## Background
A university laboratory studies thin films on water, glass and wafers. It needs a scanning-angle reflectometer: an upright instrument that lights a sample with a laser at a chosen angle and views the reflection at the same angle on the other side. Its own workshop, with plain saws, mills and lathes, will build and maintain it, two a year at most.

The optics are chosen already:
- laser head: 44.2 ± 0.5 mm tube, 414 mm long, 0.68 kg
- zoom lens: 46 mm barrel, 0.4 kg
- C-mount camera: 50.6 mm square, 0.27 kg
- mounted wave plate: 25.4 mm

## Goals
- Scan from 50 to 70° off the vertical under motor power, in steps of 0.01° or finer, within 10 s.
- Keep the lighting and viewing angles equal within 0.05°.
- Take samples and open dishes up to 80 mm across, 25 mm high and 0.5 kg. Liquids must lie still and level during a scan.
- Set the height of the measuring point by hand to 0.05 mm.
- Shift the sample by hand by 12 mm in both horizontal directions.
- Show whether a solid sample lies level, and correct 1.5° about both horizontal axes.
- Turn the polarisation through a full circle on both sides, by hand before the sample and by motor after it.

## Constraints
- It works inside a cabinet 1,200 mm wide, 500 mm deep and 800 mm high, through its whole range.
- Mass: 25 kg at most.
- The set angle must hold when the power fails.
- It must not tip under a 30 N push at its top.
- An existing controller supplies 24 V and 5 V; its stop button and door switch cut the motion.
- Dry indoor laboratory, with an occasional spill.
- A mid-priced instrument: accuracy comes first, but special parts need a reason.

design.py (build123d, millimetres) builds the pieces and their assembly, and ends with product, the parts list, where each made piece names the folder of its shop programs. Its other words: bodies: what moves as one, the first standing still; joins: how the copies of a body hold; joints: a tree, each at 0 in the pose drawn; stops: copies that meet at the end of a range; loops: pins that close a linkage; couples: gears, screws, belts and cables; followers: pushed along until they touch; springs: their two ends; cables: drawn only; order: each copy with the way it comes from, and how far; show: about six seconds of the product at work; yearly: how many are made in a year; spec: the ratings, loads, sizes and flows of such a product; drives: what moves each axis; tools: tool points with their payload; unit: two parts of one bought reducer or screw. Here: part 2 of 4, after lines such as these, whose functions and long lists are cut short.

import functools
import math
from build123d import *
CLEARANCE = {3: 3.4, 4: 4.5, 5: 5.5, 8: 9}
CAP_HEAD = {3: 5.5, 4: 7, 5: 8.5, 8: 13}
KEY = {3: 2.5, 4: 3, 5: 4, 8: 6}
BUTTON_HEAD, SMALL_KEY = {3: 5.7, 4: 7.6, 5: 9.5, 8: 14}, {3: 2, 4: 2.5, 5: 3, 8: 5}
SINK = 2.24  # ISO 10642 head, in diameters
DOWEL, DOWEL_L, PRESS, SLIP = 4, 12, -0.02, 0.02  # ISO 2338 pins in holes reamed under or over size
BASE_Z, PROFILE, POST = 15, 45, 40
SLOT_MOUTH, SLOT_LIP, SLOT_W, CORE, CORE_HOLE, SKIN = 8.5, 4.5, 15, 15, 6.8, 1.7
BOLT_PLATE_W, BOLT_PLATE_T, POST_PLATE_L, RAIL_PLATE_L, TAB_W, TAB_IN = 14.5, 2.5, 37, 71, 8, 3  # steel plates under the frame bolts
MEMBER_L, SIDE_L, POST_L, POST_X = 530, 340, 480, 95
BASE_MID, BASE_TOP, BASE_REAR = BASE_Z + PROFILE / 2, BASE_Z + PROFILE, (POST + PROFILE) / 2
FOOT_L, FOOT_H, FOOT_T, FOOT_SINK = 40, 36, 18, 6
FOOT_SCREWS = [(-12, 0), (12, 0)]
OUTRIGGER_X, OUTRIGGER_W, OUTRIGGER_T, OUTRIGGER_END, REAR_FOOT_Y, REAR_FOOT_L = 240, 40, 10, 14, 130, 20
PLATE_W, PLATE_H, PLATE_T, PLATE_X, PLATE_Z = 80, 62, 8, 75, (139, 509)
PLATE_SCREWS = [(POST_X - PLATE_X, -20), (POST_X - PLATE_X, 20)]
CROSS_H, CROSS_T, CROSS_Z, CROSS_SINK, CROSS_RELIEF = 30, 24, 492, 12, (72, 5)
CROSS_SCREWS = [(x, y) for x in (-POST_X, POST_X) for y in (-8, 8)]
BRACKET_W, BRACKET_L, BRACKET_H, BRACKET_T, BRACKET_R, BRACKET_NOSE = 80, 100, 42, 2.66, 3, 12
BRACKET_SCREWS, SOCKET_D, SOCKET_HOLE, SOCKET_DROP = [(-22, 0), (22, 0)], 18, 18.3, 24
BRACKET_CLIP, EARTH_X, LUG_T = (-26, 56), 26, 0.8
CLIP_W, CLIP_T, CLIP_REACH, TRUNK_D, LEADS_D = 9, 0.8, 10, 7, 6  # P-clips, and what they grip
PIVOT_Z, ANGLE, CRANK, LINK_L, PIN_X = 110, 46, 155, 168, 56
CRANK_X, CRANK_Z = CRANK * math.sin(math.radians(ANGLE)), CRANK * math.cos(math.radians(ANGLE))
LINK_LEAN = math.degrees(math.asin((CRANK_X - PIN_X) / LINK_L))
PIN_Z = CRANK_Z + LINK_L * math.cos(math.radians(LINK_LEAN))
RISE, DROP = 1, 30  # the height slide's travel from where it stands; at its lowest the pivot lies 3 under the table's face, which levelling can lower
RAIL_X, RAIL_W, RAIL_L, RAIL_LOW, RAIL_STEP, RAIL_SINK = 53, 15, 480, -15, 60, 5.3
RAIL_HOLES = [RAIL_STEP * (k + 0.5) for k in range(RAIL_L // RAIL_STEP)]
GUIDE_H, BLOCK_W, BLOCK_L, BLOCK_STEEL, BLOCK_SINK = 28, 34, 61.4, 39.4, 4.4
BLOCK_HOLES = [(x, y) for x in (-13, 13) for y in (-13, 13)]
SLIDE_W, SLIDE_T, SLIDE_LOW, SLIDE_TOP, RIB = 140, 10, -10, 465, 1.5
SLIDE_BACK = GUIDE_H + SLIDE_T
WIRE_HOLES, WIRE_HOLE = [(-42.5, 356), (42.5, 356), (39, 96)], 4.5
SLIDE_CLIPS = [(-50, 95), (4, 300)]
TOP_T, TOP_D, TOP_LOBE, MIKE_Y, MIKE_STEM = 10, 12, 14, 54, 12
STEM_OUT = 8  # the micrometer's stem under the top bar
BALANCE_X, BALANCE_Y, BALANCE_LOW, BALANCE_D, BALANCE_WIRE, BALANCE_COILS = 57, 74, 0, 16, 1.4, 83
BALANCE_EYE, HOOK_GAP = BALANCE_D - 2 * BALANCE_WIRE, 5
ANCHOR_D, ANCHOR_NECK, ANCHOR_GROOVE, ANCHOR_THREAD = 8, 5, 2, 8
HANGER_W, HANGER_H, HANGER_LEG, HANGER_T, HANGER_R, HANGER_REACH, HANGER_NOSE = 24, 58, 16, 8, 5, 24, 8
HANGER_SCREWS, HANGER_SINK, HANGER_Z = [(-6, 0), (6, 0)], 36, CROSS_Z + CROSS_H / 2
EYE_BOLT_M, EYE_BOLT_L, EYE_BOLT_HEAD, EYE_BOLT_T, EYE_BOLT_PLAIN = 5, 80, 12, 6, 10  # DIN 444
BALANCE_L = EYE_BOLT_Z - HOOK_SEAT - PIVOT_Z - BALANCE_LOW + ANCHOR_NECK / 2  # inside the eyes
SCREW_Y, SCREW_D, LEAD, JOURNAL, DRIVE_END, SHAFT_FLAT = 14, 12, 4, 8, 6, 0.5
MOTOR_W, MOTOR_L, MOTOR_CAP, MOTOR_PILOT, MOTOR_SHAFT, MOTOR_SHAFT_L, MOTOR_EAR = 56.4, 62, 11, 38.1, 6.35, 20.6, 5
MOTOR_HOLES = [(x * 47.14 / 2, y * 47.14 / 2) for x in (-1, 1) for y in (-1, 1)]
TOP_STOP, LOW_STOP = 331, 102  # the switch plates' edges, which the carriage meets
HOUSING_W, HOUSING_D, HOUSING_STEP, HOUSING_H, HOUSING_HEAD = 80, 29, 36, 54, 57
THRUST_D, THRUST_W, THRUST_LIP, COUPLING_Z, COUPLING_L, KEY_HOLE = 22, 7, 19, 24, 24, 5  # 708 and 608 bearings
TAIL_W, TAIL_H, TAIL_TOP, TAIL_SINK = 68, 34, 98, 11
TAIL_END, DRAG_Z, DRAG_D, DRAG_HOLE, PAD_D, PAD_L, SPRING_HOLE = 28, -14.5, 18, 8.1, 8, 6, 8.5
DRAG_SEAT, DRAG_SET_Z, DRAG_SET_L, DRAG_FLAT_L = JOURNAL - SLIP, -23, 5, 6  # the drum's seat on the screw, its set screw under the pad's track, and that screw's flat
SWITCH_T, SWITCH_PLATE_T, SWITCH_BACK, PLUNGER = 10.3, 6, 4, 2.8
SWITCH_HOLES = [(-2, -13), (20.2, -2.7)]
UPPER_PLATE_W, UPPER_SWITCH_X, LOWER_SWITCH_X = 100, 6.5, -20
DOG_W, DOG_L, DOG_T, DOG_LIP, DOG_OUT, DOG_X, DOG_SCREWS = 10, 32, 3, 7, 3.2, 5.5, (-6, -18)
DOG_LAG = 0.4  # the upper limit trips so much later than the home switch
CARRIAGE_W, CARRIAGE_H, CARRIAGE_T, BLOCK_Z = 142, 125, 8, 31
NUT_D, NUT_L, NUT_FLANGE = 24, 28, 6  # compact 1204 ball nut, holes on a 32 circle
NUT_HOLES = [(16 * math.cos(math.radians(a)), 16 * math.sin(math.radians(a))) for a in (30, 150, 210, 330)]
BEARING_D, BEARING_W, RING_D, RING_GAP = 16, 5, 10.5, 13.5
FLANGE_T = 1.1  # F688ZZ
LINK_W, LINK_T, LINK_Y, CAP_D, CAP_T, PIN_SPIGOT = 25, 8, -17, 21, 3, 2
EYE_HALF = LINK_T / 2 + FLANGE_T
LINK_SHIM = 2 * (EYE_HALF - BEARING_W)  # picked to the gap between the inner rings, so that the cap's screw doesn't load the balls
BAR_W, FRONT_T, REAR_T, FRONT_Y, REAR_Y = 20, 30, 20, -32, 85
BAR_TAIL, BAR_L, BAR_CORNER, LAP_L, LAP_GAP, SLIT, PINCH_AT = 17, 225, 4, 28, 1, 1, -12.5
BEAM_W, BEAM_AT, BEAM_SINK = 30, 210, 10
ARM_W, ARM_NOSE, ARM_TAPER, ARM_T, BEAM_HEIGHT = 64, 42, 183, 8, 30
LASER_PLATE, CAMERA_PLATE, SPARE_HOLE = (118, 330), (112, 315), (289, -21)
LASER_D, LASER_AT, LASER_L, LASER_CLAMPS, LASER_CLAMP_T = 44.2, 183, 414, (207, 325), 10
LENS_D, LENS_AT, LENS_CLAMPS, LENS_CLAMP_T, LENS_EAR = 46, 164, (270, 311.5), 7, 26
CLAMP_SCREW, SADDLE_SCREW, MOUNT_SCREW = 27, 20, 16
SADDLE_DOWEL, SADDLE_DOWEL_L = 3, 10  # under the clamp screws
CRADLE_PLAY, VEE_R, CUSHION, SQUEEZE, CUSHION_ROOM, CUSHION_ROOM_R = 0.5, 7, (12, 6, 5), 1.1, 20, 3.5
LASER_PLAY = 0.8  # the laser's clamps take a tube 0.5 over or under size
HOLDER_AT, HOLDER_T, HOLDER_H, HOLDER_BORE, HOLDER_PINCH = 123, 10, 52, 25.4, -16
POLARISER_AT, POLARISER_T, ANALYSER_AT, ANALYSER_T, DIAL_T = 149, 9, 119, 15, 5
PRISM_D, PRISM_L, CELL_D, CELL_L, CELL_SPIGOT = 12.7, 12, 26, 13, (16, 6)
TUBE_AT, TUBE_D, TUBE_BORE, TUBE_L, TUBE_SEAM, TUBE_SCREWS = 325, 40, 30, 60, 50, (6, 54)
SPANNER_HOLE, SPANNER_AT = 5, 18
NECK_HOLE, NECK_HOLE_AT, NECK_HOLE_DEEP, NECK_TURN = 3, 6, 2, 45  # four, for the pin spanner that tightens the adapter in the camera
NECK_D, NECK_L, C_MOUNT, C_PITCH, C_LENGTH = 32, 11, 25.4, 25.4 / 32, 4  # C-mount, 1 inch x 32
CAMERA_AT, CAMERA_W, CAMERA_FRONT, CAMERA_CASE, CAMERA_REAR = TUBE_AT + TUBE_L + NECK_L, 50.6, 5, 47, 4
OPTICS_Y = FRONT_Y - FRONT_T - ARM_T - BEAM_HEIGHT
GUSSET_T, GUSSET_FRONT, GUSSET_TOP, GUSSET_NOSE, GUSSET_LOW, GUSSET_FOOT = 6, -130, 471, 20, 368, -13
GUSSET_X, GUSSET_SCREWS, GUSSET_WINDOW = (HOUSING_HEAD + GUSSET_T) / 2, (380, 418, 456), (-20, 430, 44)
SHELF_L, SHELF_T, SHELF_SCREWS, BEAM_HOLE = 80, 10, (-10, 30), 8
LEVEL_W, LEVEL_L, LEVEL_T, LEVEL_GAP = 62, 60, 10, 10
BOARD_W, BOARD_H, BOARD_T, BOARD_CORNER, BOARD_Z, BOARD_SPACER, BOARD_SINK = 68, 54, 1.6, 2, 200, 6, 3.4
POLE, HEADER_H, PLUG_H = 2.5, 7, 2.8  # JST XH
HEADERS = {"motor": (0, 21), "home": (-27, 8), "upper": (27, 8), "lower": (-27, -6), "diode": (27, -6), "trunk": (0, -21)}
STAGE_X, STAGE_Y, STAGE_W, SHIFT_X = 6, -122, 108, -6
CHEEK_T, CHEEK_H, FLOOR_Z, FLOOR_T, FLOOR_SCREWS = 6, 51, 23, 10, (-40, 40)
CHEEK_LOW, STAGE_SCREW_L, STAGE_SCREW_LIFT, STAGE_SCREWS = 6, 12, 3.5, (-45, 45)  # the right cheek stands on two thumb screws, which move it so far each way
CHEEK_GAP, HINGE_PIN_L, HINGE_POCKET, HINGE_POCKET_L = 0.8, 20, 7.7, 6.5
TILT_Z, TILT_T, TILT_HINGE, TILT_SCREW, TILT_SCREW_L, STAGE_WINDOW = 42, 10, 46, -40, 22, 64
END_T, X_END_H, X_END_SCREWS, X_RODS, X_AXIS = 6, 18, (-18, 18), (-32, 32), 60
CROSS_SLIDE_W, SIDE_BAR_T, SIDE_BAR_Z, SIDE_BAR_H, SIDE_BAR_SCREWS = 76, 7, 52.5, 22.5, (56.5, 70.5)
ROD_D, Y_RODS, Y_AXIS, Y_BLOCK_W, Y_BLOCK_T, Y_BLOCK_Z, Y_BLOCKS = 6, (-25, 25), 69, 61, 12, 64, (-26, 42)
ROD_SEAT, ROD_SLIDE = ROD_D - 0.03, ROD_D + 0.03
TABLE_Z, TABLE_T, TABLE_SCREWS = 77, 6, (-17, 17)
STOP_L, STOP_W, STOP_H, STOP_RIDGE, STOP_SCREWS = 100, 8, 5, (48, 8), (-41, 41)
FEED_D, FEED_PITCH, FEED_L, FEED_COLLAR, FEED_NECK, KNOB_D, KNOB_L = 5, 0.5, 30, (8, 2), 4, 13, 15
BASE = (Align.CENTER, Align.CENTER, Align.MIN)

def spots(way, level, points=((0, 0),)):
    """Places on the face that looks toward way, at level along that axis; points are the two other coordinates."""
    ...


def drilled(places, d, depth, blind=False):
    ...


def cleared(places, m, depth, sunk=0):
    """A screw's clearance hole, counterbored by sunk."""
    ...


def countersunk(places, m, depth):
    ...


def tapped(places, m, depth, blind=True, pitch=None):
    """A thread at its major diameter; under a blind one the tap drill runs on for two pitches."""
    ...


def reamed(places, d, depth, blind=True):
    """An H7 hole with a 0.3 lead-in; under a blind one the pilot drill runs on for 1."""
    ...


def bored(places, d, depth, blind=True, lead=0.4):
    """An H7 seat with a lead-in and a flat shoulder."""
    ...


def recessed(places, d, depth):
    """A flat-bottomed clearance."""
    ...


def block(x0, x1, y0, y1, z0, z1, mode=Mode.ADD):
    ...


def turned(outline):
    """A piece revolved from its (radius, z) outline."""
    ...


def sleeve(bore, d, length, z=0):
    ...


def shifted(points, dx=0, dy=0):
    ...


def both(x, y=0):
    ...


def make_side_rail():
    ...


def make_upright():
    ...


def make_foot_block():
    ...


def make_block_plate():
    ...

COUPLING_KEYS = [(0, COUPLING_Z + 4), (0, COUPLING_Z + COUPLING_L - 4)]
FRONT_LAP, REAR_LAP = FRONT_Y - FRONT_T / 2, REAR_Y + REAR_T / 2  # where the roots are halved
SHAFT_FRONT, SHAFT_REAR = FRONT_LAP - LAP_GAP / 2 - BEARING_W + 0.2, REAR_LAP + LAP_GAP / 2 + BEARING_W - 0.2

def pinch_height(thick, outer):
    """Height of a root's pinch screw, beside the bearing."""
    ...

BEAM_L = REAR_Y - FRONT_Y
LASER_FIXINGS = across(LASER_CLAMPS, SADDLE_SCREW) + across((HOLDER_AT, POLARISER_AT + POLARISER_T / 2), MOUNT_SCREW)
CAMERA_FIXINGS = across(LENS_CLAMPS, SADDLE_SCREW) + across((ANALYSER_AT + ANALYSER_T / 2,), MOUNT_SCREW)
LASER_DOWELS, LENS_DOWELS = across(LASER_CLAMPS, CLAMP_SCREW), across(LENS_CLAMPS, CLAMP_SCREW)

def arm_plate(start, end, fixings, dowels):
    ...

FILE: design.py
def make_laser_plate():
    return arm_plate(*LASER_PLATE, LASER_FIXINGS, LASER_DOWELS)


def make_camera_plate():
    with BuildPart() as plate:
        add(arm_plate(*CAMERA_PLATE, CAMERA_FIXINGS, LENS_DOWELS))
        cleared(spots("+Z", ARM_T, [SPARE_HOLE, (SPARE_HOLE[0], -SPARE_HOLE[1])]), 5, ARM_T)
    return plate.part


# Optics and their holders: origin on the beam, Z along it, Y toward the viewer
def saddle(d, thick):
    """A 90 degree vee, midway between two dowels, keeps the barrel's axis in line with the pivot whatever its diameter."""
    room = d / 2 + CRADLE_PLAY
    knee = d / math.sqrt(2) - room
    with BuildSketch() as vee:
        Polygon((-room, 0), (-room, -knee), (-knee, -room), (knee, -room), (room, -knee), (room, 0), align=None)
        fillet(vee.vertices().filter_by(lambda v: v.Y < -1), VEE_R)
    with BuildPart() as piece:
        with BuildSketch():
            Rectangle(ARM_W, BEAM_HEIGHT, align=(Align.CENTER, Align.MAX))
            add(vee.sketch, mode=Mode.SUBTRACT)
        extrude(amount=thick / 2, both=True)
        tapped(spots("-Y", -BEAM_HEIGHT, both(SADDLE_SCREW)), 4, 9.5)
        reamed(spots("-Y", -BEAM_HEIGHT, both(CLAMP_SCREW)), SADDLE_DOWEL + SLIP, SADDLE_DOWEL_L / 2 + 1)
        tapped(spots("+Y", 0, both(CLAMP_SCREW)), 4, 10.5)
    return piece.part


def make_laser_saddle():
    return saddle(LASER_D, LASER_CLAMP_T)


def make_lens_saddle():
    return saddle(LENS_D, LENS_CLAMP_T)


def cushion_seat(d):
    return d / 2 + CUSHION[2] - SQUEEZE


def clamp_section(d, play):
    """Clear of the barrel all round, with a flat in the crown for the pad."""
    with BuildSketch() as section:
        Rectangle(ARM_W, BEAM_HEIGHT, align=(Align.CENTER, Align.MIN))
        Circle(d / 2 + play, mode=Mode.SUBTRACT)
        RectangleRounded(CUSHION_ROOM, 2 * cushion_seat(d), CUSHION_ROOM_R, mode=Mode.SUBTRACT)
    return section.sketch


def make_laser_clamp():
    with BuildPart() as clamp:
        extrude(clamp_section(LASER_D, LASER_PLAY), LASER_CLAMP_T / 2, both=True)
        cleared(spots("+Y", BEAM_HEIGHT, both(CLAMP_SCREW)), 4, BEAM_HEIGHT, BLOCK_SINK)
    return clamp.part


def make_lens_clamp():
    section = clamp_section(LENS_D, CRADLE_PLAY)
    with BuildPart() as clamp:
        with BuildSketch():
            add(section)
            with Locations(*both(ARM_W / 2, BEAM_HEIGHT)):
                RectangleRounded(24, 2 * (BEAM_HEIGHT - LENS_EAR), 3.5, mode=Mode.SUBTRACT)
        extrude(amount=LENS_CLAMP_T / 2, both=True)
        cleared(spots("+Y", LENS_EAR, both(CLAMP_SCREW)), 4, LENS_EAR)
    return clamp.part


HOLDER_TOP = HOLDER_H - BEAM_HEIGHT


def make_wave_plate_holder():
    """Pinches a 1 inch mounted optic."""
    with BuildPart() as holder:
        block(-ARM_NOSE / 2, ARM_NOSE / 2, -BEAM_HEIGHT, HOLDER_TOP, -HOLDER_T / 2, HOLDER_T / 2)
        bored(spots("+Z", HOLDER_T / 2), HOLDER_BORE, HOLDER_T - 2)
        drilled(spots("+Z", 2 - HOLDER_T / 2), HOLDER_BORE - 3.4, 2)
        block(-ARM_NOSE / 2, 0, -SLIT / 2, SLIT / 2, -HOLDER_T / 2, HOLDER_T / 2, Mode.SUBTRACT)
        cleared(spots("+Y", HOLDER_TOP, [(HOLDER_PINCH, 0)]), 4, HOLDER_TOP - SLIT / 2, BLOCK_SINK)
        tapped(spots("+Y", -SLIT / 2, [(HOLDER_PINCH, 0)]), 4, 8.5)
        tapped(spots("-Y", -BEAM_HEIGHT, both(MOUNT_SCREW)), 4, 9.5)
    return holder.part


CELL = [(CELL_D / 2 - 0.5, -CELL_L), (CELL_D / 2, 0.5 - CELL_L), (CELL_D / 2, 0), (CELL_SPIGOT[0] / 2 - 0.02, 0),
        (CELL_SPIGOT[0] / 2 - 0.02, CELL_SPIGOT[1] - 0.3), (CELL_SPIGOT[0] / 2 - 0.3, CELL_SPIGOT[1])]
CELL_BORE, CELL_STOP = PRISM_D + 0.1, 10


def make_prism_cell():
    with BuildPart() as cell:
        add(turned([(0, -CELL_L), *CELL, (0, CELL_SPIGOT[1])]))
        bored(spots("-Z", -CELL_L), CELL_BORE, CELL_L, lead=0.3)
        drilled(spots("-Z", 0), CELL_STOP, CELL_SPIGOT[1])
    return cell.part


TUBE = [(TUBE_D / 2 - 0.5, 0), (TUBE_D / 2, 0.5), (TUBE_D / 2, TUBE_L - 0.5), (TUBE_D / 2 - 0.5, TUBE_L)]
SEAM_W, SEAM_DEEP = 0.8, 0.5


def make_camera_tube():
    with BuildPart() as tube:
        add(turned([(0, 0), *TUBE, (0, TUBE_L)]))
        add(sleeve(TUBE_D - 2 * SEAM_DEEP, TUBE_D, SEAM_W, TUBE_SEAM), mode=Mode.SUBTRACT)
        bored(spots("+Z", TUBE_L), TUBE_BORE, TUBE_L / 2, blind=False)
        bored(spots("-Z", 0), TUBE_BORE, TUBE_L / 2, blind=False)
        tapped(spots("+Y", TUBE_D / 2, [(0, z) for z in TUBE_SCREWS]), 3, (TUBE_D - TUBE_BORE) / 2 + 1, blind=False)
        drilled(spots("+Y", TUBE_D / 2, [(0, SPANNER_AT)]), SPANNER_HOLE, 1, blind=True)
    return tube.part


ADAPTER_IN, ADAPTER_BORE, C_RELIEF = 10, 20, (24.2, 1.5)
ADAPTER = [(TUBE_BORE / 2 - 0.5, -ADAPTER_IN), (TUBE_BORE / 2 - 0.02, 0.5 - ADAPTER_IN), (TUBE_BORE / 2 - 0.02, 0), (NECK_D / 2, 0), (NECK_D / 2, NECK_L),
           (C_MOUNT / 2, NECK_L), (C_MOUNT / 2, NECK_L + C_LENGTH - 0.6), (C_MOUNT / 2 - 0.6, NECK_L + C_LENGTH)]


def make_camera_adapter():
    with BuildPart() as adapter:
        add(turned([(ADAPTER_BORE / 2, -ADAPTER_IN), *ADAPTER, (ADAPTER_BORE / 2, NECK_L + C_LENGTH)]))
        add(sleeve(C_RELIEF[0], C_MOUNT, C_RELIEF[1], NECK_L), mode=Mode.SUBTRACT)
        for way, side in (("+X", 1), ("-X", -1), ("+Y", 1), ("-Y", -1)):
            drilled(spots(way, side * NECK_D / 2, [(0, NECK_HOLE_AT)]), NECK_HOLE, NECK_HOLE_DEEP, blind=True)
    return adapter.part


# ---------------------------------------------------------------- sample stage: origins on the bench, under its middle
HALF, TILT_TOP = STAGE_W / 2, TILT_Z + TILT_T
HINGE = [(TILT_HINGE, TILT_Z + TILT_T / 2)]
FLOOR_HOLES = [(y, FLOOR_Z + FLOOR_T / 2) for y in FLOOR_SCREWS]
X_END_HOLES = [(side * (HALF - END_T / 2), y) for side in (-1, 1) for y in X_END_SCREWS]
Y_END_HOLES = [(side * (CROSS_SLIDE_W - SIDE_BAR_T) / 2, z) for side in (-1, 1) for z in SIDE_BAR_SCREWS]
TABLE_HOLES = [(x, y) for y in Y_BLOCKS for x in TABLE_SCREWS]
STOP_HOLES = [(x, 0) for x in STOP_SCREWS]
STOP_Y = HALF - STOP_W / 2


def cheek(side, low=0):
    with BuildPart() as piece:
        block(0, side * CHEEK_T, -HALF, HALF, low, CHEEK_H)
        way = "+X" if side > 0 else "-X"
        countersunk(spots(way, side * CHEEK_T, FLOOR_HOLES), 4, CHEEK_T)
        reamed(spots(way, side * CHEEK_T, HINGE), DOWEL + 0.03, CHEEK_T, blind=False)
    return piece.part


def make_left_cheek():
    return cheek(-1)


def make_right_cheek():
    """Stands on two thumb screws, which level the stage from side to side."""
    with BuildPart() as piece:
        add(cheek(1, CHEEK_LOW))
        tapped(spots("-Z", CHEEK_LOW, [(CHEEK_T / 2, y) for y in STAGE_SCREWS]), 3, STAGE_SCREW_L + 0.5)
    return piece.part


def make_stage_floor():
    half = HALF + CHEEK_GAP
    with BuildPart() as floor:
        with BuildSketch(Plane.XY.offset(FLOOR_Z)):
            Rectangle(2 * half, STAGE_W)
        extrude(amount=FLOOR_T)
        tapped(spots("+Z", FLOOR_Z + FLOOR_T, [(0, TILT_SCREW)]), 3, FLOOR_T, blind=False)
        tapped(spots("-X", -half, FLOOR_HOLES) + spots("+X", half, FLOOR_HOLES), 4, 8.5)
    return floor.part


def make_tilt_plate():
    with BuildPart() as plate:
        with BuildSketch(Plane.XY.offset(TILT_Z)):
            Rectangle(STAGE_W, STAGE_W)
            RectangleRounded(STAGE_WINDOW, STAGE_WINDOW, 8, mode=Mode.SUBTRACT)
        extrude(amount=TILT_T)
        cleared(spots("-Z", TILT_Z, X_END_HOLES), 3, TILT_T)
        reamed(spots("-X", -HALF, HINGE), DOWEL + PRESS, HINGE_PIN_L - CHEEK_T)
        recessed(spots("+X", HALF, HINGE), HINGE_POCKET, HINGE_POCKET_L)
        reamed(spots("+X", HALF - HINGE_POCKET_L, HINGE), DOWEL + PRESS, HINGE_PIN_L - CHEEK_T - HINGE_POCKET_L)
    return plate.part


def feed_seat(way, inner, at):
    """The feed screw's collar lies in the plate's inner face, and its neck turns in the rest."""
    recessed(spots(way, inner, at), FEED_COLLAR[0] + 0.5, FEED_COLLAR[1])
    reamed(spots(way, inner - FEED_COLLAR[1], at), FEED_NECK, END_T - FEED_COLLAR[1], blind=False)


def make_x_end_plate():
    """Its inner face looks toward +X."""
    with BuildPart() as plate:
        block(-END_T, 0, -HALF, HALF, TILT_TOP, TILT_TOP + X_END_H)
        reamed(spots("+X", 0, [(y, X_AXIS) for y in X_RODS]), ROD_SEAT, END_T, blind=False)
        feed_seat("+X", 0, [(0, X_AXIS)])
        tapped(spots("-Z", TILT_TOP, [(-END_T / 2, y) for y in X_END_SCREWS]), 3, 7)
    return plate.part


def make_side_bar():
    """Slides on the X rods and is the X feed nut."""
    half = HALF - END_T
    with BuildPart() as bar:
        block(-SIDE_BAR_T / 2, SIDE_BAR_T / 2, -half, half, SIDE_BAR_Z, SIDE_BAR_Z + SIDE_BAR_H)
        reamed(spots("+X", SIDE_BAR_T / 2, [(y, X_AXIS) for y in X_RODS]), ROD_SLIDE, SIDE_BAR_T, blind=False)
        tapped(spots("+X", SIDE_BAR_T / 2, [(0, X_AXIS)]), FEED_D, SIDE_BAR_T, blind=False, pitch=FEED_PITCH)
        ends = [(0, z) for z in SIDE_BAR_SCREWS]
        tapped(spots("-Y", -half, ends) + spots("+Y", half, ends), 3, 7)
    return bar.part


def make_y_end_plate():
    """Its inner face looks toward +Y."""
    with BuildPart() as plate:
        block(-CROSS_SLIDE_W / 2, CROSS_SLIDE_W / 2, -END_T, 0, SIDE_BAR_Z, SIDE_BAR_Z + SIDE_BAR_H)
        reamed(spots("+Y", 0, [(x, Y_AXIS) for x in Y_RODS]), ROD_SEAT, END_T, blind=False)
        feed_seat("+Y", 0, [(0, Y_AXIS)])
        cleared(spots("+Y", 0, Y_END_HOLES), 3, END_T)
    return plate.part


def make_table_block():
    """Slides on the Y rods and is the Y feed nut."""
    with BuildPart() as slider:
        block(-Y_BLOCK_W / 2, Y_BLOCK_W / 2, -Y_BLOCK_T / 2, Y_BLOCK_T / 2, Y_BLOCK_Z, TABLE_Z)
        reamed(spots("+Y", Y_BLOCK_T / 2, [(x, Y_AXIS) for x in Y_RODS]), ROD_SLIDE, Y_BLOCK_T, blind=False)
        tapped(spots("+Y", Y_BLOCK_T / 2, [(0, Y_AXIS)]), FEED_D, Y_BLOCK_T, blind=False, pitch=FEED_PITCH)
        tapped(spots("+Z", TABLE_Z, [(x, 0) for x in TABLE_SCREWS]), 3, 7)
    return slider.part


def make_table():
    with BuildPart() as table:
        block(-HALF, HALF, -HALF, HALF, TABLE_Z, TABLE_Z + TABLE_T)
        countersunk(spots("+Z", TABLE_Z + TABLE_T, TABLE_HOLES), 3, TABLE_T)
        tapped(spots("+Z", TABLE_Z + TABLE_T, shifted(STOP_HOLES, 0, STOP_Y)), 3, TABLE_T, blind=False)
    return table.part


def make_sample_stop():
    with BuildPart() as stop:
        Box(STOP_L, STOP_W, STOP_H, align=BASE)
        Box(STOP_RIDGE[0], STOP_W, STOP_RIDGE[1], align=BASE)
        cleared(spots("+Z", STOP_H, STOP_HOLES), 3, STOP_H)
    return stop.part


FEED_TAIL, FEED_RELIEF = END_T + KNOB_L - 3, (4.3, 2)
FEED_FRONT = [(FEED_COLLAR[0] / 2, -FEED_COLLAR[1]), (FEED_COLLAR[0] / 2, 0), (FEED_D / 2, 0), (FEED_D / 2, FEED_L - 0.4), (FEED_D / 2 - 0.4, FEED_L)]
FEED_BACK = [(FEED_NECK / 2 - 0.32, -FEED_TAIL), (FEED_NECK / 2 - 0.02, 0.3 - FEED_TAIL), (FEED_NECK / 2 - 0.02, -FEED_COLLAR[1])]


def make_feed_screw():
    """M5 x 0.5, with its origin at the end plate's inner face."""
    with BuildPart() as screw:
        add(turned([(0, -FEED_TAIL), *FEED_BACK, *FEED_FRONT, (0, FEED_L)]))
        add(sleeve(FEED_RELIEF[0], FEED_D, FEED_RELIEF[1]), mode=Mode.SUBTRACT)
    return screw.part


KNOB = [(KNOB_D / 2 - 0.5, 0), (KNOB_D / 2, 0.5), (KNOB_D / 2, KNOB_L - 0.8), (KNOB_D / 2 - 0.8, KNOB_L)]


def make_knob():
    with BuildPart() as knob:
        add(turned([(0, 0), *KNOB, (0, KNOB_L)]))
        reamed(spots("-Z", 0), FEED_NECK, KNOB_L, blind=False)
        tapped(spots("+Y", KNOB_D / 2, [(0, KNOB_L / 3)]), 3, (KNOB_D - FEED_NECK) / 2 + 1, blind=False)
    return knob.part


# ---------------------------------------------------------------- bought parts
def socket_screw(head, m, length, key, deep):
    """head is its outline from the axis on top down to the shank."""
    tip = min(0.12 * m, 0.6)
    with BuildPart() as screw:
        add(turned([*head, (m / 2, tip - length), (m / 2 - tip, -length), (0, -length)]))
        with BuildSketch(Plane.XY.offset(head[0][1])):
            RegularPolygon(key / 2, 6, major_radius=False)
        extrude(amount=-deep, mode=Mode.SUBTRACT)
    return screw.part


@functools.cache
def cap_screw(m, length):
    r = CAP_HEAD[m] / 2
    return socket_screw([(0, m), (0.9 * r, m), (r, 0.9 * m), (r, 0), (m / 2, 0)], m, length, KEY[m], 0.55 * m)


@functools.cache
def button_screw(m, length):
    r, h = BUTTON_HEAD[m] / 2, 0.55 * m
    return socket_screw([(0, h), (0.42 * r, h), (0.72 * r, 0.74 * h), (0.91 * r, 0.4 * h), (r, 0.15 * h), (r, 0), (m / 2, 0)], m, length, SMALL_KEY[m], 0.33 * m)


@functools.cache
def sunk_screw(m, length):
    return socket_screw([(0, 0), (SINK * m / 2, 0), (m / 2, (1 - SINK) * m / 2)], m, length, SMALL_KEY[m], 0.44 * m)


@functools.cache
def set_screw(m, length):
    return socket_screw([(0, 0), (m / 2, 0)], m, length, m / 2, min(0.4 * length, m))


@functools.cache
def dowel(d, length):
    c = min(d / 10, 0.5)
    return turned([(0, 0), (d / 2 - c, 0), (d / 2, c), (d / 2, length - c), (d / 2 - c, length), (0, length)])


def hex_nut(m, flats, height):
    with BuildPart() as nut:
        with BuildSketch():
            RegularPolygon(flats / 2, 6, major_radius=False)
            Circle(m / 2, mode=Mode.SUBTRACT)
        extrude(amount=height)
        add(turned([(0, 0), (flats / 2, 0), (0.6 * flats, 0.1 * flats), (0.6 * flats, height - 0.1 * flats), (flats / 2, height), (0, height)]), mode=Mode.INTERSECT)
    return nut.part


def make_lock_nut():
    with BuildPart() as nut:
        add(hex_nut(JOURNAL, 13, 6.8))
        add(turned([(JOURNAL / 2, 6.8), (6.1, 6.8), (5.2, 9.2), (JOURNAL / 2, 9.2)]))
    return nut.part


def inner_ring(land, width):
    a, b = JOURNAL / 2, land / 2
    return turned([(a, 0.2), (a + 0.2, 0), (b, 0), (b, width), (a + 0.2, width), (a, width - 0.2)])


def outer_ring(land, d, width, flange=0):
    """With its shields, which lie 0.3 under the faces."""
    a, b, r = land / 2 + 0.02, d / 2 - 0.1 * d, d / 2
    rim = [(r, width - FLANGE_T), (r + flange, width - FLANGE_T), (r + flange, width)] if flange else [(r, width - 0.3), (r - 0.3, width)]
    return turned([(a, 0.3), (b, 0.3), (b, 0), (r - 0.3, 0), (r, 0.3), *rim, (b, width), (b, width - 0.3), (a, width - 0.3)])


NUT_IN = SLOT_LIP + 5


def make_slot_nut():
    """Origin on the profile's face, X along the slot; its sprung ball bears on the floor of an upright's slot, so that it stays where it is put."""
    floor = (POST - CORE) / 2
    with BuildPart() as nut:
        block(-7, 7, -4, 4, -SLOT_LIP, -1)
        block(-7, 7, -6.75, 6.75, -NUT_IN, -SLOT_LIP)
        with Locations((5, 0, -NUT_IN)):
            add(turned([(0, 0), (1.7, 0), (1.7, NUT_IN - floor + 1.2), (1.2, NUT_IN - floor + 0.4), (0.5, NUT_IN - floor), (0, NUT_IN - floor)]))
        Cylinder(2.5, 3 * NUT_IN, mode=Mode.SUBTRACT)
    return nut.part


def bolt_plate(length, holes, keyed=False):
    """Origin behind the slot's lips, X along the slot. Its tabs reach through the mouth into the other profile's slots, and key the joint."""
    with BuildPart() as plate:
        Box(length, BOLT_PLATE_W, BOLT_PLATE_T, align=BASE)
        for s in (-1, 1) * keyed:
            block(s * length / 2, s * (length / 2 - BOLT_PLATE_T), -TAB_W / 2, TAB_W / 2, -SLOT_LIP - TAB_IN, 0)
        with Locations(*holes):
            Cylinder(4.2, 3 * BOLT_PLATE_T, mode=Mode.SUBTRACT)
    return plate.part


def spring_anchor(reach):
    """Origin at its shoulder; the spring's eye lies in the groove, reach further out."""
    r, neck, a, b = ANCHOR_D / 2, ANCHOR_NECK / 2, reach - ANCHOR_GROOVE / 2, reach + ANCHOR_GROOVE / 2
    return socket_screw([(0, b + 4), (r - 0.4, b + 4), (r, b + 3.6), (r, b), (neck, b), (neck, a), (r, a), (r, 0), (2.5, 0)], 5, ANCHOR_THREAD, KEY[4], 2.5)


def make_eye_bolt():
    """Origin in its eye, whose hole runs along X; it is threaded up to the head."""
    with BuildPart() as bolt:
        add(dowel(EYE_BOLT_M, EYE_BOLT_L))
        with Locations(*spots("+X", 0)):
            Cylinder(EYE_BOLT_HEAD / 2, EYE_BOLT_T)
            Cylinder(EYE_BOLT_M / 2, EYE_BOLT_T, mode=Mode.SUBTRACT)
    return bolt.part


def make_balance_spring():
    """Along Z from the inside of its lower eye; the upper one is an open hook."""
    inside = BALANCE_EYE / 2
    with BuildPart() as spring:
        add(sleeve(2 * inside, BALANCE_D, BALANCE_L - 4 * inside, 2 * inside))
        with BuildSketch(Plane.XZ):
            with Locations((0, inside), (0, BALANCE_L - inside)):
                Circle(BALANCE_D / 2)
                Circle(inside, mode=Mode.SUBTRACT)
            with Locations((0, 2 * inside), (0, BALANCE_L - 2 * inside - BALANCE_WIRE)):
                Rectangle(BALANCE_D - BALANCE_WIRE, BALANCE_WIRE, align=(Align.CENTER, Align.MIN))
            with Locations((BALANCE_WIRE, BALANCE_L - 2 * inside)):
                Rectangle(BALANCE_D, HOOK_GAP, align=Align.MIN, mode=Mode.SUBTRACT)
        extrude(amount=BALANCE_WIRE / 2, both=True)
    return spring.part


CONNECTOR_L, CONNECTOR_IN, CONNECTOR_SCREW = 25, 8.5, 13


def make_slot_connector():
    """Origin in the inside corner; the legs lie behind the lips of the faces x = 0 and y = 0."""
    with BuildPart() as angle:
        block(-CONNECTOR_L, CONNECTOR_IN, 0.5, CONNECTOR_IN, -4, 4)
        block(0.5, CONNECTOR_IN, -CONNECTOR_L, CONNECTOR_IN, -4, 4)
        block(-CONNECTOR_L, 0, SLOT_LIP, CONNECTOR_IN, -6.75, 6.75)
        block(SLOT_LIP, CONNECTOR_IN, -CONNECTOR_L, 0, -6.75, 6.75)
        with Locations(*spots("-Y", 0, [(-CONNECTOR_SCREW, 0)]), *spots("-X", 0, [(-CONNECTOR_SCREW, 0)])):
            Cylinder(2.5, 2 * CONNECTOR_IN, mode=Mode.SUBTRACT)
    return angle.part


def rail_section(play=0):
    with BuildSketch() as section:
        half = RAIL_W / 2 + play
        side = [(half, 0), (half, 4), (half - 2, 6), (half - 2, 8.5), (half, 10.5), (half, 13), (half - 2, RAIL_W + play)]
        Polygon(*side, *[(-x, y) for x, y in side[::-1]], align=None)
    return section.sketch


def make_guide_rail():
    """Along Y from its lower end, Z up from its foot."""
    with BuildPart() as rail:
        extrude(Plane.XZ * rail_section(), -RAIL_L)
        with Locations(*[(0, y, RAIL_W) for y in RAIL_HOLES]):
            CounterBoreHole(2.25, 3.75, RAIL_SINK)
    return rail.part


def make_guide_block():
    with BuildPart() as runner:
        block(-BLOCK_W / 2, BLOCK_W / 2, -BLOCK_STEEL / 2, BLOCK_STEEL / 2, 4.3, GUIDE_H)
        block(0.5 - BLOCK_W / 2, BLOCK_W / 2 - 0.5, -BLOCK_L / 2, BLOCK_L / 2, 4.3, GUIDE_H - 0.8)
        extrude(Plane.XZ * rail_section(0.04), BLOCK_L, both=True, mode=Mode.SUBTRACT)
        with Locations(*[(x, y, GUIDE_H) for x, y in BLOCK_HOLES]):
            Cylinder(2, 12, mode=Mode.SUBTRACT)
    return runner.part


SCREW_L = TOP_STOP - TAIL_TOP


def make_ball_screw():
    """Origin at the shoulder under the thrust bearings; the ends come machined."""
    r, j, e, nut = SCREW_D / 2, JOURNAL / 2, DRIVE_END / 2, COUPLING_Z - 0.5
    low, top, seat, flat = -SCREW_L - TAIL_END, COUPLING_Z + 8, DRAG_SEAT / 2, DRAG_SET_Z - SCREW_L
    tail = [(0, low), (seat - 0.5, low), (seat, low + 0.5), (seat, -SCREW_L - THRUST_W), (j, -SCREW_L - THRUST_W), (j, -SCREW_L)]
    with BuildPart() as screw:
        add(turned([*tail, (r, -SCREW_L), (r, 0), (j, 0), (j, nut), (e, nut), (e, top - 0.4), (e - 0.4, top), (0, top)]))
        turn = Edge.make_helix(LEAD, LEAD, r)
        track = Solid.sweep(Face(Wire.make_circle(1.2, Plane.XZ.shift_origin((r + 0.1, 0, 0)))), turn, is_frenet=True)
        with Locations(*[(0, 0, 2 - SCREW_L + LEAD * k) for k in range(SCREW_L // LEAD - 1)]):
            add(track, mode=Mode.SUBTRACT)
        block(-e, e, e - SHAFT_FLAT, e, COUPLING_Z, top, Mode.SUBTRACT)
        block(-j, j, j - SHAFT_FLAT, j, flat - DRAG_FLAT_L / 2, flat + DRAG_FLAT_L / 2, Mode.SUBTRACT)
    return screw.part


def make_ball_nut():
    with BuildPart() as nut:
        with BuildSketch():
            Circle(20)
            Rectangle(40, 25, mode=Mode.INTERSECT)
            with Locations(*NUT_HOLES):
                Circle(1.75, mode=Mode.SUBTRACT)
        extrude(amount=-NUT_FLANGE)
        Cylinder(NUT_D / 2 - 0.01, NUT_L - NUT_FLANGE, align=BASE)
        Cylinder(SCREW_D / 2 + 0.05, 3 * NUT_L, mode=Mode.SUBTRACT)
    return nut.part


def make_coupling():
    folds = [p for z in range(8, COUPLING_L - 8, 2) for p in ((8, z), (8, z + 1), (9.5, z + 1), (9.5, z + 2))]
    bores = [(MOTOR_SHAFT / 2, COUPLING_L), (MOTOR_SHAFT / 2, COUPLING_L - 8), (6, COUPLING_L - 8), (6, 8), (DRIVE_END / 2, 8)]
    with BuildPart() as coupling:
        add(turned([(DRIVE_END / 2, 0), (9.5, 0), (9.5, 8), *folds, (9.5, COUPLING_L), *bores]))
        with Locations(*spots("+Y", 0, shifted(COUPLING_KEYS, 0, -COUPLING_Z))):
            Cylinder(1.5, 10, align=BASE, mode=Mode.SUBTRACT)
    return coupling.part

def motor_slice(z0, z1, bore, ears=False):
    with BuildPart() as piece:
        with BuildSketch(Plane.XY.offset(z0)):
            RectangleRounded(MOTOR_W, MOTOR_W, 4)
            with Locations(*[(math.copysign(MOTOR_W / 2, x), math.copysign(MOTOR_W / 2, y)) for x, y in MOTOR_HOLES]):
                RectangleRounded(19.5, 19.5, 5, mode=Mode.SUBTRACT)
        extrude(amount=z1 - z0)
        if ears:
            with BuildSketch():
                RectangleRounded(MOTOR_W, MOTOR_W, 4)
                with Locations(*MOTOR_HOLES):
                    Circle(2.6, mode=Mode.SUBTRACT)
            extrude(amount=MOTOR_EAR)
            Cylinder(MOTOR_PILOT / 2, 3.2)
            with Locations(*spots("-Y", -MOTOR_W / 2, [(-18, MOTOR_EAR / 2), (-13.5, MOTOR_EAR / 2)])):
                Cylinder(1.25, 2, mode=Mode.SUBTRACT)
        Cylinder(bore / 2, 3 * MOTOR_L, mode=Mode.SUBTRACT)
    return piece.part


def make_stepper_rotor():
    s, tip, low, high = MOTOR_SHAFT / 2, -MOTOR_SHAFT_L, MOTOR_CAP + 0.1, MOTOR_L - MOTOR_CAP - 0.1
    with BuildPart() as rotor:
        add(turned([(0, tip), (s - 0.4, tip), (s, tip + 0.4), (s, low), (15, low), (15, high), (s, high), (s, MOTOR_L - 1), (0, MOTOR_L - 1)]))
        block(-s, s, s - SHAFT_FLAT, s, tip, -5, Mode.SUBTRACT)
    return rotor.part


TERMINALS = [(31, -4.5), (31, -11.5), (17, -18.5)]  # tips of NC, NO and COM
SWITCH_CASE = [(-4.8, 0), (-4.8, -15.9), (20.5, -15.9), (23, -6), (23, 0)]  # it slants at the terminals' end


def make_switch():
    """Origin under the plunger, which points along +Z."""
    with BuildPart() as case:
        with BuildSketch(Plane.XZ) as side:
            Polygon(*SWITCH_CASE, align=None)
            fillet(side.vertices(), 2)
            with Locations(*SWITCH_HOLES):
                Circle(1.55, mode=Mode.SUBTRACT)
        extrude(amount=SWITCH_T / 2, both=True)
        block(-1.45, 1.45, -2.15, 2.15, -7, 0, Mode.SUBTRACT)
        for (x, z), length in zip(TERMINALS, (9, 11, 9)):
            block(x - length, x, -2.4, 2.4, z - 0.25, z + 0.25)
        x, z = TERMINALS[2]
        block(x - 9, x - 8.5, -2.4, 2.4, z, -15)
    return case.part


RECEPTACLE_L = 11


def make_receptacle():
    """Origin on the tip of the 4.8 x 0.5 tab."""
    with BuildPart() as receptacle:
        block(-6, 2, -3, 3, -1.25, 1.25)
        with Locations(*spots("+X", 2)):
            Cylinder(2, RECEPTACLE_L - 2, align=BASE)
        block(-6, 0, -2.4, 2.4, -0.23, 0.23, Mode.SUBTRACT)
    return receptacle.part


def wire_bush(length):
    """Lines a wire hole, squeezed by 0.2; its flange stands on z = 0."""
    r = WIRE_HOLE / 2 + 0.1
    return turned([(1.6, -length), (r, -length), (r, 0), (3, 0), (3, 0.8), (1.6, 0.8)])


def cable_clip(d):
    """A P-clip; its origin lies under the screw, and the cable runs along Y."""
    with BuildPart() as clip:
        with BuildSketch(Plane.XZ):
            with Locations((-CLIP_W / 2, 0)):
                Rectangle(CLIP_REACH + CLIP_W / 2, 2 * CLIP_T, align=Align.MIN)
            with Locations((CLIP_REACH, d / 2 + CLIP_T)):
                Circle(d / 2 + CLIP_T)
                Circle(d / 2, mode=Mode.SUBTRACT)
        extrude(amount=CLIP_W / 2, both=True)
        Cylinder(CLEARANCE[4] / 2, 6 * CLIP_T, mode=Mode.SUBTRACT)
    return clip.part


LUG_L, LUG_D = 14, 3.6


def make_earth_lug():
    """A ring terminal; its barrel points along X."""
    with BuildPart() as lug:
        with BuildSketch():
            Circle(4)
            Rectangle(LUG_L / 2 + 1, LUG_D - 1, align=(Align.MIN, Align.CENTER))
            Circle(2.15, mode=Mode.SUBTRACT)
        extrude(amount=LUG_T)
        block(LUG_L / 2, LUG_L, -LUG_D / 2, LUG_D / 2, 0, LUG_D)
    return lug.part


def lead_plug(poles):
    """What stands out of a JST XH header."""
    return brick(POLE * poles + 2.3, 4.1, PLUG_H)


def make_plunger():
    with BuildPart() as plunger:
        block(-1.4, 1.4, -2.1, 2.1, -4, PLUNGER)
    return plunger.part


MIKE_SCALE, MIKE_SCALE_AT = 50, 55  # its length, and the height of its middle


def make_micrometer_sleeve():
    """Origin at the shoulder on the top bar; the index line and its millimetre ticks look forward."""
    stem = -TOP_T - STEM_OUT
    with BuildPart() as barrel:
        add(turned([(4.02, stem), (MIKE_STEM / 2, stem), (MIKE_STEM / 2, 0), (8, 0), (8, 90), (4.02, 90)]))
        with BuildSketch(Plane.XZ.offset(8)):
            with Locations((0, MIKE_SCALE_AT)):
                Rectangle(0.25, MIKE_SCALE)
                with GridLocations(0, 1, 1, MIKE_SCALE + 1):
                    Rectangle(3, 0.25)
        extrude(amount=-0.3, mode=Mode.SUBTRACT)
    return barrel.part


def make_micrometer_spindle():
    tip = -TOP_T - STEM_OUT - DROP
    with BuildPart() as spindle:
        with Locations((0, 0, tip + 4)):
            Sphere(4)
        add(turned([(0, tip + 4), (4, tip + 4), (4, 103), (8.1, 103), (8.1, 50), (8.7, 50), (10, 58), (10, 108), (9, 109), (3, 109), (3, 112), (0, 112)]))
        with Locations((0, 0, 50)), PolarLocations(9.4, 25):
            Box(1.6, 0.25, 3, align=BASE, mode=Mode.SUBTRACT)
    return spindle.part


def make_laser_head():
    """Its front cap has the shutter's slide in a slot, and four 4-40 holes on a 36 circle for accessories"""
    r, cap = LASER_D / 2, 8.9
    seams = [p for z in (cap, 2 * cap, LASER_L - cap) for p in ((r, z), (r - 0.4, z), (r - 0.4, z + 0.5), (r, z + 0.5))]
    with BuildPart() as head:
        add(turned([(0, 6), (1.5, 6), (1.5, 0), (r - 1, 0), (r, 1), *seams, (r, LASER_L - 1), (r - 1, LASER_L), (0, LASER_L)]))
        with PolarLocations(18, 4, 45):
            Cylinder(1.4, 8.4, align=BASE, mode=Mode.SUBTRACT)
        block(r - 3, r, -r, r, 2, cap - 2, Mode.SUBTRACT)
        block(r - 3, r - 1, 0, 6, 2.5, cap - 2.5)
    return head.part


MOUNT_W, MOUNT_TOP, MOUNT_BORE, MOUNT_LOCK, FINE_Y, FINE_STEM = 48, 22, 26, 16, 26.5, 4


def mount_frame(thick, lock, index):
    """With the head of its locking screw at x = lock, and the dial's index line in the face at z = index."""
    with BuildPart() as frame:
        block(-MOUNT_W / 2, MOUNT_W / 2, -BEAM_HEIGHT, MOUNT_TOP, 0, thick)
        fillet(frame.edges().filter_by(Axis.Z).group_by(Axis.Y)[-1], 9)
        block(-3, 3, MOUNT_TOP, FINE_Y + 4, 0, 9)
        Cylinder(MOUNT_BORE / 2, 4 * thick, mode=Mode.SUBTRACT)
        with Locations(*spots("+X", 0, [(FINE_Y, 4.5)])):
            Cylinder(FINE_STEM / 2, 6, mode=Mode.SUBTRACT)
        with Locations(*spots("-Y", -BEAM_HEIGHT, both(MOUNT_SCREW, thick / 2))):
            Cylinder(2, 20, mode=Mode.SUBTRACT)
        with Locations(*spots("+Y", MOUNT_TOP - 2, [(lock, thick / 2)])):
            Cylinder(2, 5, align=BASE)
        with Locations((0, MOUNT_TOP, index)):
            Box(0.4, 4, 0.6, mode=Mode.SUBTRACT)
    return frame.part


def make_polariser_mount():
    return mount_frame(POLARISER_T, -MOUNT_LOCK, POLARISER_T)


def make_analyser_mount():
    """With the cable outlet."""
    with BuildPart() as mount:
        add(mount_frame(ANALYSER_T, MOUNT_LOCK, 0))
        add(sleeve(MOUNT_BORE, 34, 11, ANALYSER_T))
        block(-5, 5, 15, MOUNT_TOP + 4, ANALYSER_T, ANALYSER_T + 10)
    return mount.part


def dial(hub, bore, seat):
    """The graduated face lies below z = 0; the hub runs through the mount and ends in a lip."""
    r = MOUNT_BORE / 2 - 0.03
    with BuildPart() as piece:
        add(turned([(bore / 2, -DIAL_T), (18, -DIAL_T), (20, -3), (20, -0.1), (r, -0.1), (r, hub + 0.1), (15, hub + 0.1), (15, hub + 1), (5, hub + 1), (5, seat - DIAL_T), (bore / 2, seat - DIAL_T)]))
        with Locations((0, 0, -3)), PolarLocations(20, 36):
            Box(0.6, 0.4, 2, align=BASE, mode=Mode.SUBTRACT)
    return piece.part


def make_fine_screw():
    return turned([(0, -3), (FINE_STEM / 2, -3), (FINE_STEM / 2, 3), (2.8, 3), (2.8, 15), (3.6, 15), (4.4, 19), (4.4, 29), (3.6, 30), (0, 30)])


# On the lens's rings, each as the ring's diameter and the place along the beam, but the grip as its two ends along the beam; a screw also by its angle from the front
LENS_SEAMS, LENS_GRIP = [(44, 207), (42, 243), (42, 250)], (174, 197)
LENS_SCREWS = [(36, 168, -45), (36, 168, 0), (36, 168, 45), (44, 229, -50), (44, 229, 40), (42, 247, 0)]
ZOOM_SCALE, ZOOM_TICKS, ZOOM_STEP = (42, 253), 9, 12


def make_zoom_lens():
    steps = [(36, 172), (LENS_D, 199), (44, 232), (42, 256), (LENS_D, TUBE_AT - 3), (50, TUBE_AT), (TUBE_BORE - 0.04, TUBE_AT + 11)]
    starts = [LENS_AT, *(u for _, u in steps)]
    outline = [p for (d, end), start in zip(steps, starts) for p in ((d / 2, start), (d / 2, end))]
    with BuildPart() as lens:
        add(turned([(r, u - LENS_AT) for r, u in ((9, LENS_AT + 5), (13, LENS_AT + 5), (13, LENS_AT), *outline, (9, TUBE_AT + 11))]))
        for d, u in LENS_SEAMS:
            add(sleeve(d - 2 * SEAM_DEEP, d + 1, SEAM_W, u - LENS_AT), mode=Mode.SUBTRACT)
        with Locations((0, 0, LENS_GRIP[0] - LENS_AT)), PolarLocations(LENS_D / 2, 48):
            Box(0.8, 1, LENS_GRIP[1] - LENS_GRIP[0], align=BASE, mode=Mode.SUBTRACT)
        for d, u, angle in LENS_SCREWS:
            with Locations(Rot(0, 0, angle) * spots("+Y", d / 2, [(0, u - LENS_AT)])[0]):
                Cylinder(1.25, 2, mode=Mode.SUBTRACT)
        with Locations((0, 0, ZOOM_SCALE[1] - LENS_AT)), PolarLocations(ZOOM_SCALE[0] / 2, ZOOM_TICKS, 90 - ZOOM_STEP * (ZOOM_TICKS // 2), ZOOM_STEP * ZOOM_TICKS):
            Box(0.6, 0.4, 3, mode=Mode.SUBTRACT)
    return lens.part


def camera_slice(z0, length, bore, screw=None):
    with BuildPart() as piece:
        with BuildSketch(Plane.XY.offset(z0)):
            RectangleRounded(CAMERA_W, CAMERA_W, 3)
        extrude(amount=length)
        if bore:
            Cylinder(bore / 2, 2 * 17.526, mode=Mode.SUBTRACT)  # the sensor lies at the C-mount's flange distance
        if screw is not None:
            with Locations(*spots("+Y", CAMERA_W / 2, [(screw, z0 + length / 2)])):
                Cylinder(1.25, 2, mode=Mode.SUBTRACT)
    return piece.part


CAMERA_L, USB_AT = CAMERA_FRONT + CAMERA_CASE + CAMERA_REAR, 8


def make_camera_back():
    with BuildPart() as back:
        add(camera_slice(CAMERA_L - CAMERA_REAR, CAMERA_REAR, 0, screw=12))
        with Locations((-10, 0, CAMERA_L)):
            Cylinder(6, 4, align=BASE)
        block(USB_AT - 4.05, USB_AT + 4.05, -3.65, 3.65, CAMERA_L - 3.5, CAMERA_L, Mode.SUBTRACT)
    return back.part


def make_usb_plug():
    with BuildPart() as plug:
        block(-4, 4, -3.6, 3.6, -3.5, 0)
        block(-6, 6, -5.5, 5.5, 0, 20)
        with Locations((0, 0, 20)):
            Cone(4.5, 3, 12, align=BASE)
        for z in (23, 26, 29):  # the strain relief's grooves
            add(sleeve(5.4, 10, 1, z), mode=Mode.SUBTRACT)
    return plug.part


def thumb_screw(length):
    return turned([(0, 2.5), (6, 2.5), (6, 0), (1.5, 0), (1.5, 0.4 - length), (0.8, -length), (0, -length)])


def make_base_socket():
    return turned([(0, -12), (SOCKET_D / 2 - 1, -12), (SOCKET_D / 2, -11), (SOCKET_D / 2, 0), (10.5, 0), (10.5, 2), (8, 2), (8, 9), (6, 9), (6, 2), (0, 2)])


def bench_plug(width, height, length, nose):
    """Lies on the bench along +Y; the cable enters at y = 0."""
    with BuildPart() as plug:
        with BuildSketch(Plane.XZ):
            with Locations((0, height / 2)):
                RectangleRounded(width, height, height / 3)
        extrude(amount=-length)
        block(1.5 - width / 2, width / 2 - 1.5, length, length + nose, 1.75, height - 1.75)
    return plug.part


def brick(length, width, height):
    with BuildPart() as piece:
        Box(length, width, height, align=BASE)
    return piece.part


# ---------------------------------------------------------------- places
def front(x, y, z, turn=0):
    """A piece's Z toward the viewer and its Y up, then turned in that plane."""
    return Location((x, y, z), (90, 0, 0)) * Rot(0, 0, turn)


def facing(origin, x_dir, z_dir):
    return Plane(origin=origin, x_dir=x_dir, z_dir=z_dir).location


def on(place, way, level, points=((0, 0),)):
    return [place * spot for spot in spots(way, level, points)]


def on_each(places, way, level, points=((0, 0),)):
    return [spot for place in places for spot in on(place, way, level, points)]


SIDES, FLIP = (-1, 1), Rot(180, 0, 0)
MEMBER_FRONT = BASE_REAR - 2 * PROFILE
MEMBER = facing((-MEMBER_L / 2, BASE_REAR - PROFILE, BASE_MID), (0, 1, 0), (1, 0, 0))
SIDE_RAILS = [front(s * (MEMBER_L + PROFILE) / 2, BASE_REAR, BASE_MID, 90 - 90 * s) for s in SIDES]
CORNERS = [Location((s * MEMBER_L / 2, MEMBER_FRONT, BASE_MID), (0, 90 - 90 * s, 0)) for s in SIDES]
FEET = [facing((s * (MEMBER_L / 2 + PROFILE), BASE_REAR - SIDE_L + FOOT_L / 2, BASE_MID), (0, s, 0), (s, 0, 0)) for s in SIDES]
OUTRIGGERS = [facing((s * OUTRIGGER_X, POST / 2, BASE_Z), (1, 0, 0), (0, 0, -1)) for s in SIDES]
RAIL_PLATES = [facing((s * (MEMBER_L / 2 + SLOT_LIP), BASE_REAR - PROFILE, BASE_MID), (0, -1, 0), (s, 0, 0)) for s in SIDES]
POST_PLATES = [facing((s * POST_X, POST / 2, BASE_TOP - SLOT_LIP), (1, 0, 0), (0, 0, -1)) for s in SIDES]
BLOCK_PLATES = [front(s * PLATE_X, 0, z, 90 - 90 * s) for s in SIDES for z in PLATE_Z]
CROSS_BAR = facing((0, POST, CROSS_Z), (-1, 0, 0), (0, 1, 0))
HANGERS = [Pos(s * BALANCE_X, BALANCE_Y - HANGER_REACH, HANGER_Z) for s in SIDES]
BRACKET = Pos(0, POST / 2, BASE_TOP)
SOCKET = on(BRACKET, "+Y", BRACKET_L + BRACKET_T, [(0, -SOCKET_DROP)])[0]
BASE_CLIP = BRACKET * facing((*BRACKET_CLIP, 0), (0, -1, 0), (0, 0, -1))
EARTH_LUG = BRACKET * facing((EARTH_X, BRACKET_L, -SOCKET_DROP), (0, 0, -1), (0, -1, 0))
POST_NUTS = [place * Pos(*p) * Rot(0, 0, 90) for place, points in (*((p, PLATE_SCREWS) for p in BLOCK_PLATES), (CROSS_BAR, CROSS_SCREWS)) for p in points]
BASE_NUTS = [place * Pos(*p) for place, points in (*((p, FOOT_SCREWS) for p in FEET + OUTRIGGERS), (BRACKET, BRACKET_SCREWS)) for p in points]

SLIDE = front(0, SLIDE_BACK, PIVOT_Z)
RAILS = [front(s * RAIL_X, GUIDE_H, PIVOT_Z + RAIL_LOW) for s in SIDES]
TOP_BAR = Pos(0, GUIDE_H, PIVOT_Z + SLIDE_TOP)
MIKE = Pos(0, MIKE_Y, PIVOT_Z + SLIDE_TOP + TOP_T)
HOUSING = Pos(0, SCREW_Y, PIVOT_Z + TOP_STOP)
MOTOR = HOUSING * Pos(0, 0, HOUSING_H)
TAIL = Pos(0, SCREW_Y, PIVOT_Z + TAIL_TOP)
DRAG = on(TAIL, "+Y", DRAG_D / 2, [(0, DRAG_Z)])[0]
DRAG_COVER = SLIDE * Pos(0, TAIL_TOP + DRAG_Z, 0) * FLIP
BALANCES = [Pos(s * BALANCE_X, BALANCE_Y, PIVOT_Z + BALANCE_LOW - ANCHOR_NECK / 2) for s in SIDES]
TRUNK_CLIP, LEAD_CLIP = [SLIDE * facing((*p, 0), (-1, 0, 0), (0, 0, -1)) for p in SLIDE_CLIPS]
SWITCH_PLATE_Y = GUIDE_H - HOUSING_D
SWITCH_Y = SWITCH_PLATE_Y - SWITCH_PLATE_T - SWITCH_T / 2
UPPER_PLATE, LOWER_PLATE = front(0, SWITCH_PLATE_Y, PIVOT_Z + TOP_STOP), front(0, SWITCH_PLATE_Y, PIVOT_Z + LOW_STOP)
SWITCHES = [facing((s * UPPER_SWITCH_X, SWITCH_Y, PIVOT_Z + TOP_STOP + SWITCH_BACK), (s, 0, 0), (0, 0, -1)) for s in SIDES]
SWITCHES += [Pos(LOWER_SWITCH_X, SWITCH_Y, PIVOT_Z + LOW_STOP - SWITCH_BACK)]
GUSSETS = [facing((s * GUSSET_X, OPTICS_Y, PIVOT_Z), (0, 1, 0), (1, 0, 0)) for s in SIDES]
SHELF = Pos(0, OPTICS_Y, PIVOT_Z + GUSSET_TOP - SHELF_T)
LEVEL = SHELF * Pos(0, 0, SHELF_T + LEVEL_GAP)
SPLITTER = LEVEL * Pos(0, 0, LEVEL_T)
BOARD = facing((0, SLIDE_BACK + BOARD_SPACER, PIVOT_Z + BOARD_Z), (-1, 0, 0), (0, 1, 0))
PLUG_PLACES = {name: BOARD * Pos(x, y, BOARD_T + HEADER_H + 0.1) for name, (x, y) in HEADERS.items()}
PIVOT = facing((0, 0, PIVOT_Z), (1, 0, 0), (0, 1, 0))  # its Z is the product's Y
PIVOT_CAPS = [PIVOT * Pos(0, 0, SHAFT_FRONT - 0.2) * FLIP, PIVOT * Pos(0, 0, SHAFT_REAR + 0.2)]
# laser front, laser rear, camera front, camera rear
PIVOT_BEARINGS = [PIVOT * Pos(0, 0, lap + way * (LAP_GAP + BEARING_W) / 2 - BEARING_W / 2) for lap, way in ((FRONT_LAP, -1), (REAR_LAP, 1), (FRONT_LAP, 1), (REAR_LAP, -1))]

CARRIAGE = front(0, 0, PIVOT_Z + PIN_Z)
NUT_BLOCK = Pos(0, SCREW_Y, PIVOT_Z + PIN_Z)
DOGS = [CARRIAGE * Location((x, way * CARRIAGE_H / 2 - lag, CARRIAGE_T), (0, 0, 90 - 90 * way)) for x, way, lag in ((-DOG_X, 1, DOG_LAG), (DOG_X, 1, 0), (LOWER_SWITCH_X, -1, 0))]
# From here on the laser's side comes first
UPPER_EYES = [(s * PIN_X, LINK_Y, PIVOT_Z + PIN_Z) for s in (1, -1)]
LOWER_EYES = [(s * CRANK_X, LINK_Y, PIVOT_Z + CRANK_Z) for s in (1, -1)]
LINKS = [front(s * (PIN_X + CRANK_X) / 2, LINK_Y, PIVOT_Z + (PIN_Z + CRANK_Z) / 2, 90 + s * LINK_LEAN) for s in (1, -1)]
EYES = [front(*eye) for eyes in zip(UPPER_EYES, LOWER_EYES) for eye in eyes]
LINK_BEARINGS = [eye * flip * Pos(0, 0, LINK_SHIM / 2) for eye in EYES for flip in (Location(), FLIP)]
LINK_CAPS = [front(*eye) * Pos(0, 0, EYE_HALF) for eye in UPPER_EYES] + [front(*eye) * FLIP * Pos(0, 0, EYE_HALF) for eye in LOWER_EYES]
ARMS = [front(0, FRONT_Y, PIVOT_Z, 90 - s * ANGLE) for s in (1, -1)]
ARM_PLATES = [arm * Pos(0, 0, FRONT_T) for arm in ARMS]
REAR_BARS = [ARMS[0] * Pos(0, 0, -BEAM_L - REAR_T), ARMS[1] * Pos(0, 0, -BEAM_L) * FLIP]
BEAMS = [arm * Pos(BEAM_AT, 0, -BEAM_L) for arm in ARMS]
PINCHES = [on(bar, "-Y", 0, [(PINCH_AT, pinch_height(thick, outer))])[0]
           for bar, thick, outer in ((ARMS[0], FRONT_T, 1), (REAR_BARS[0], REAR_T, -1), (ARMS[1], FRONT_T, -1), (REAR_BARS[1], REAR_T, -1))]


def beam_at(arm, u):
    """A place on that arm's light beam, u from the sample."""
    return ARM_PLATES[arm] * facing((u, 0, ARM_T + BEAM_HEIGHT), (0, 1, 0), (1, 0, 0))


LASER_SADDLES, LENS_SADDLES = [beam_at(0, u) for u in LASER_CLAMPS], [beam_at(1, u) for u in LENS_CLAMPS]
HOLDER, POLARISER, ANALYSER = beam_at(0, HOLDER_AT), beam_at(0, POLARISER_AT), beam_at(1, ANALYSER_AT)
POLARISER_DIAL = POLARISER * Pos(0, 0, POLARISER_T) * FLIP
PRISM_CELL, CAMERA_TUBE, CAMERA = ANALYSER * Pos(0, 0, -DIAL_T), beam_at(1, TUBE_AT), beam_at(1, CAMERA_AT)

STAGE = Pos(STAGE_X, STAGE_Y, 0)
CROSS_SLIDE = STAGE * Pos(SHIFT_X, 0, 0)
X_ENDS = [STAGE * Rot(0, 0, turn) * Pos(END_T - HALF, 0, 0) for turn in (0, 180)]
Y_ENDS = [CROSS_SLIDE * Rot(0, 0, turn) * Pos(0, END_T - HALF, 0) for turn in (0, 180)]
FEEDS = [X_ENDS[0] * facing((0, 0, X_AXIS), (0, -1, 0), (1, 0, 0)), Y_ENDS[0] * facing((0, 0, Y_AXIS), (1, 0, 0), (0, 1, 0))]
KNOBS = [feed * Pos(0, 0, -END_T - 0.05) * FLIP for feed in FEEDS]
SAMPLE_STOP = CROSS_SLIDE * Pos(0, STOP_Y, TABLE_Z + TABLE_T)
# Where the arms' cables end, and their plugs' width, height, length and nose
LASER_PLUG, USB_PLUG, ANALYSER_PLUG = (Pos(570, 0, 0), (24, 12, 32, 14)), (Pos(-372, 20, 0), (15, 8, 24, 12)), (Pos(-338, -50, 0), (14, 9, 22, 8))

if __name__ == "__main__":
    pin, slot_nut, runner, switch, plunger = dowel(DOWEL, DOWEL_L), make_slot_nut(), make_guide_block(), make_switch(), make_plunger()
    receptacle = make_receptacle()
    side_rail, upright, foot, block_plate, connector = make_side_rail(), make_upright(), make_foot_block(), make_block_plate(), make_slot_connector()
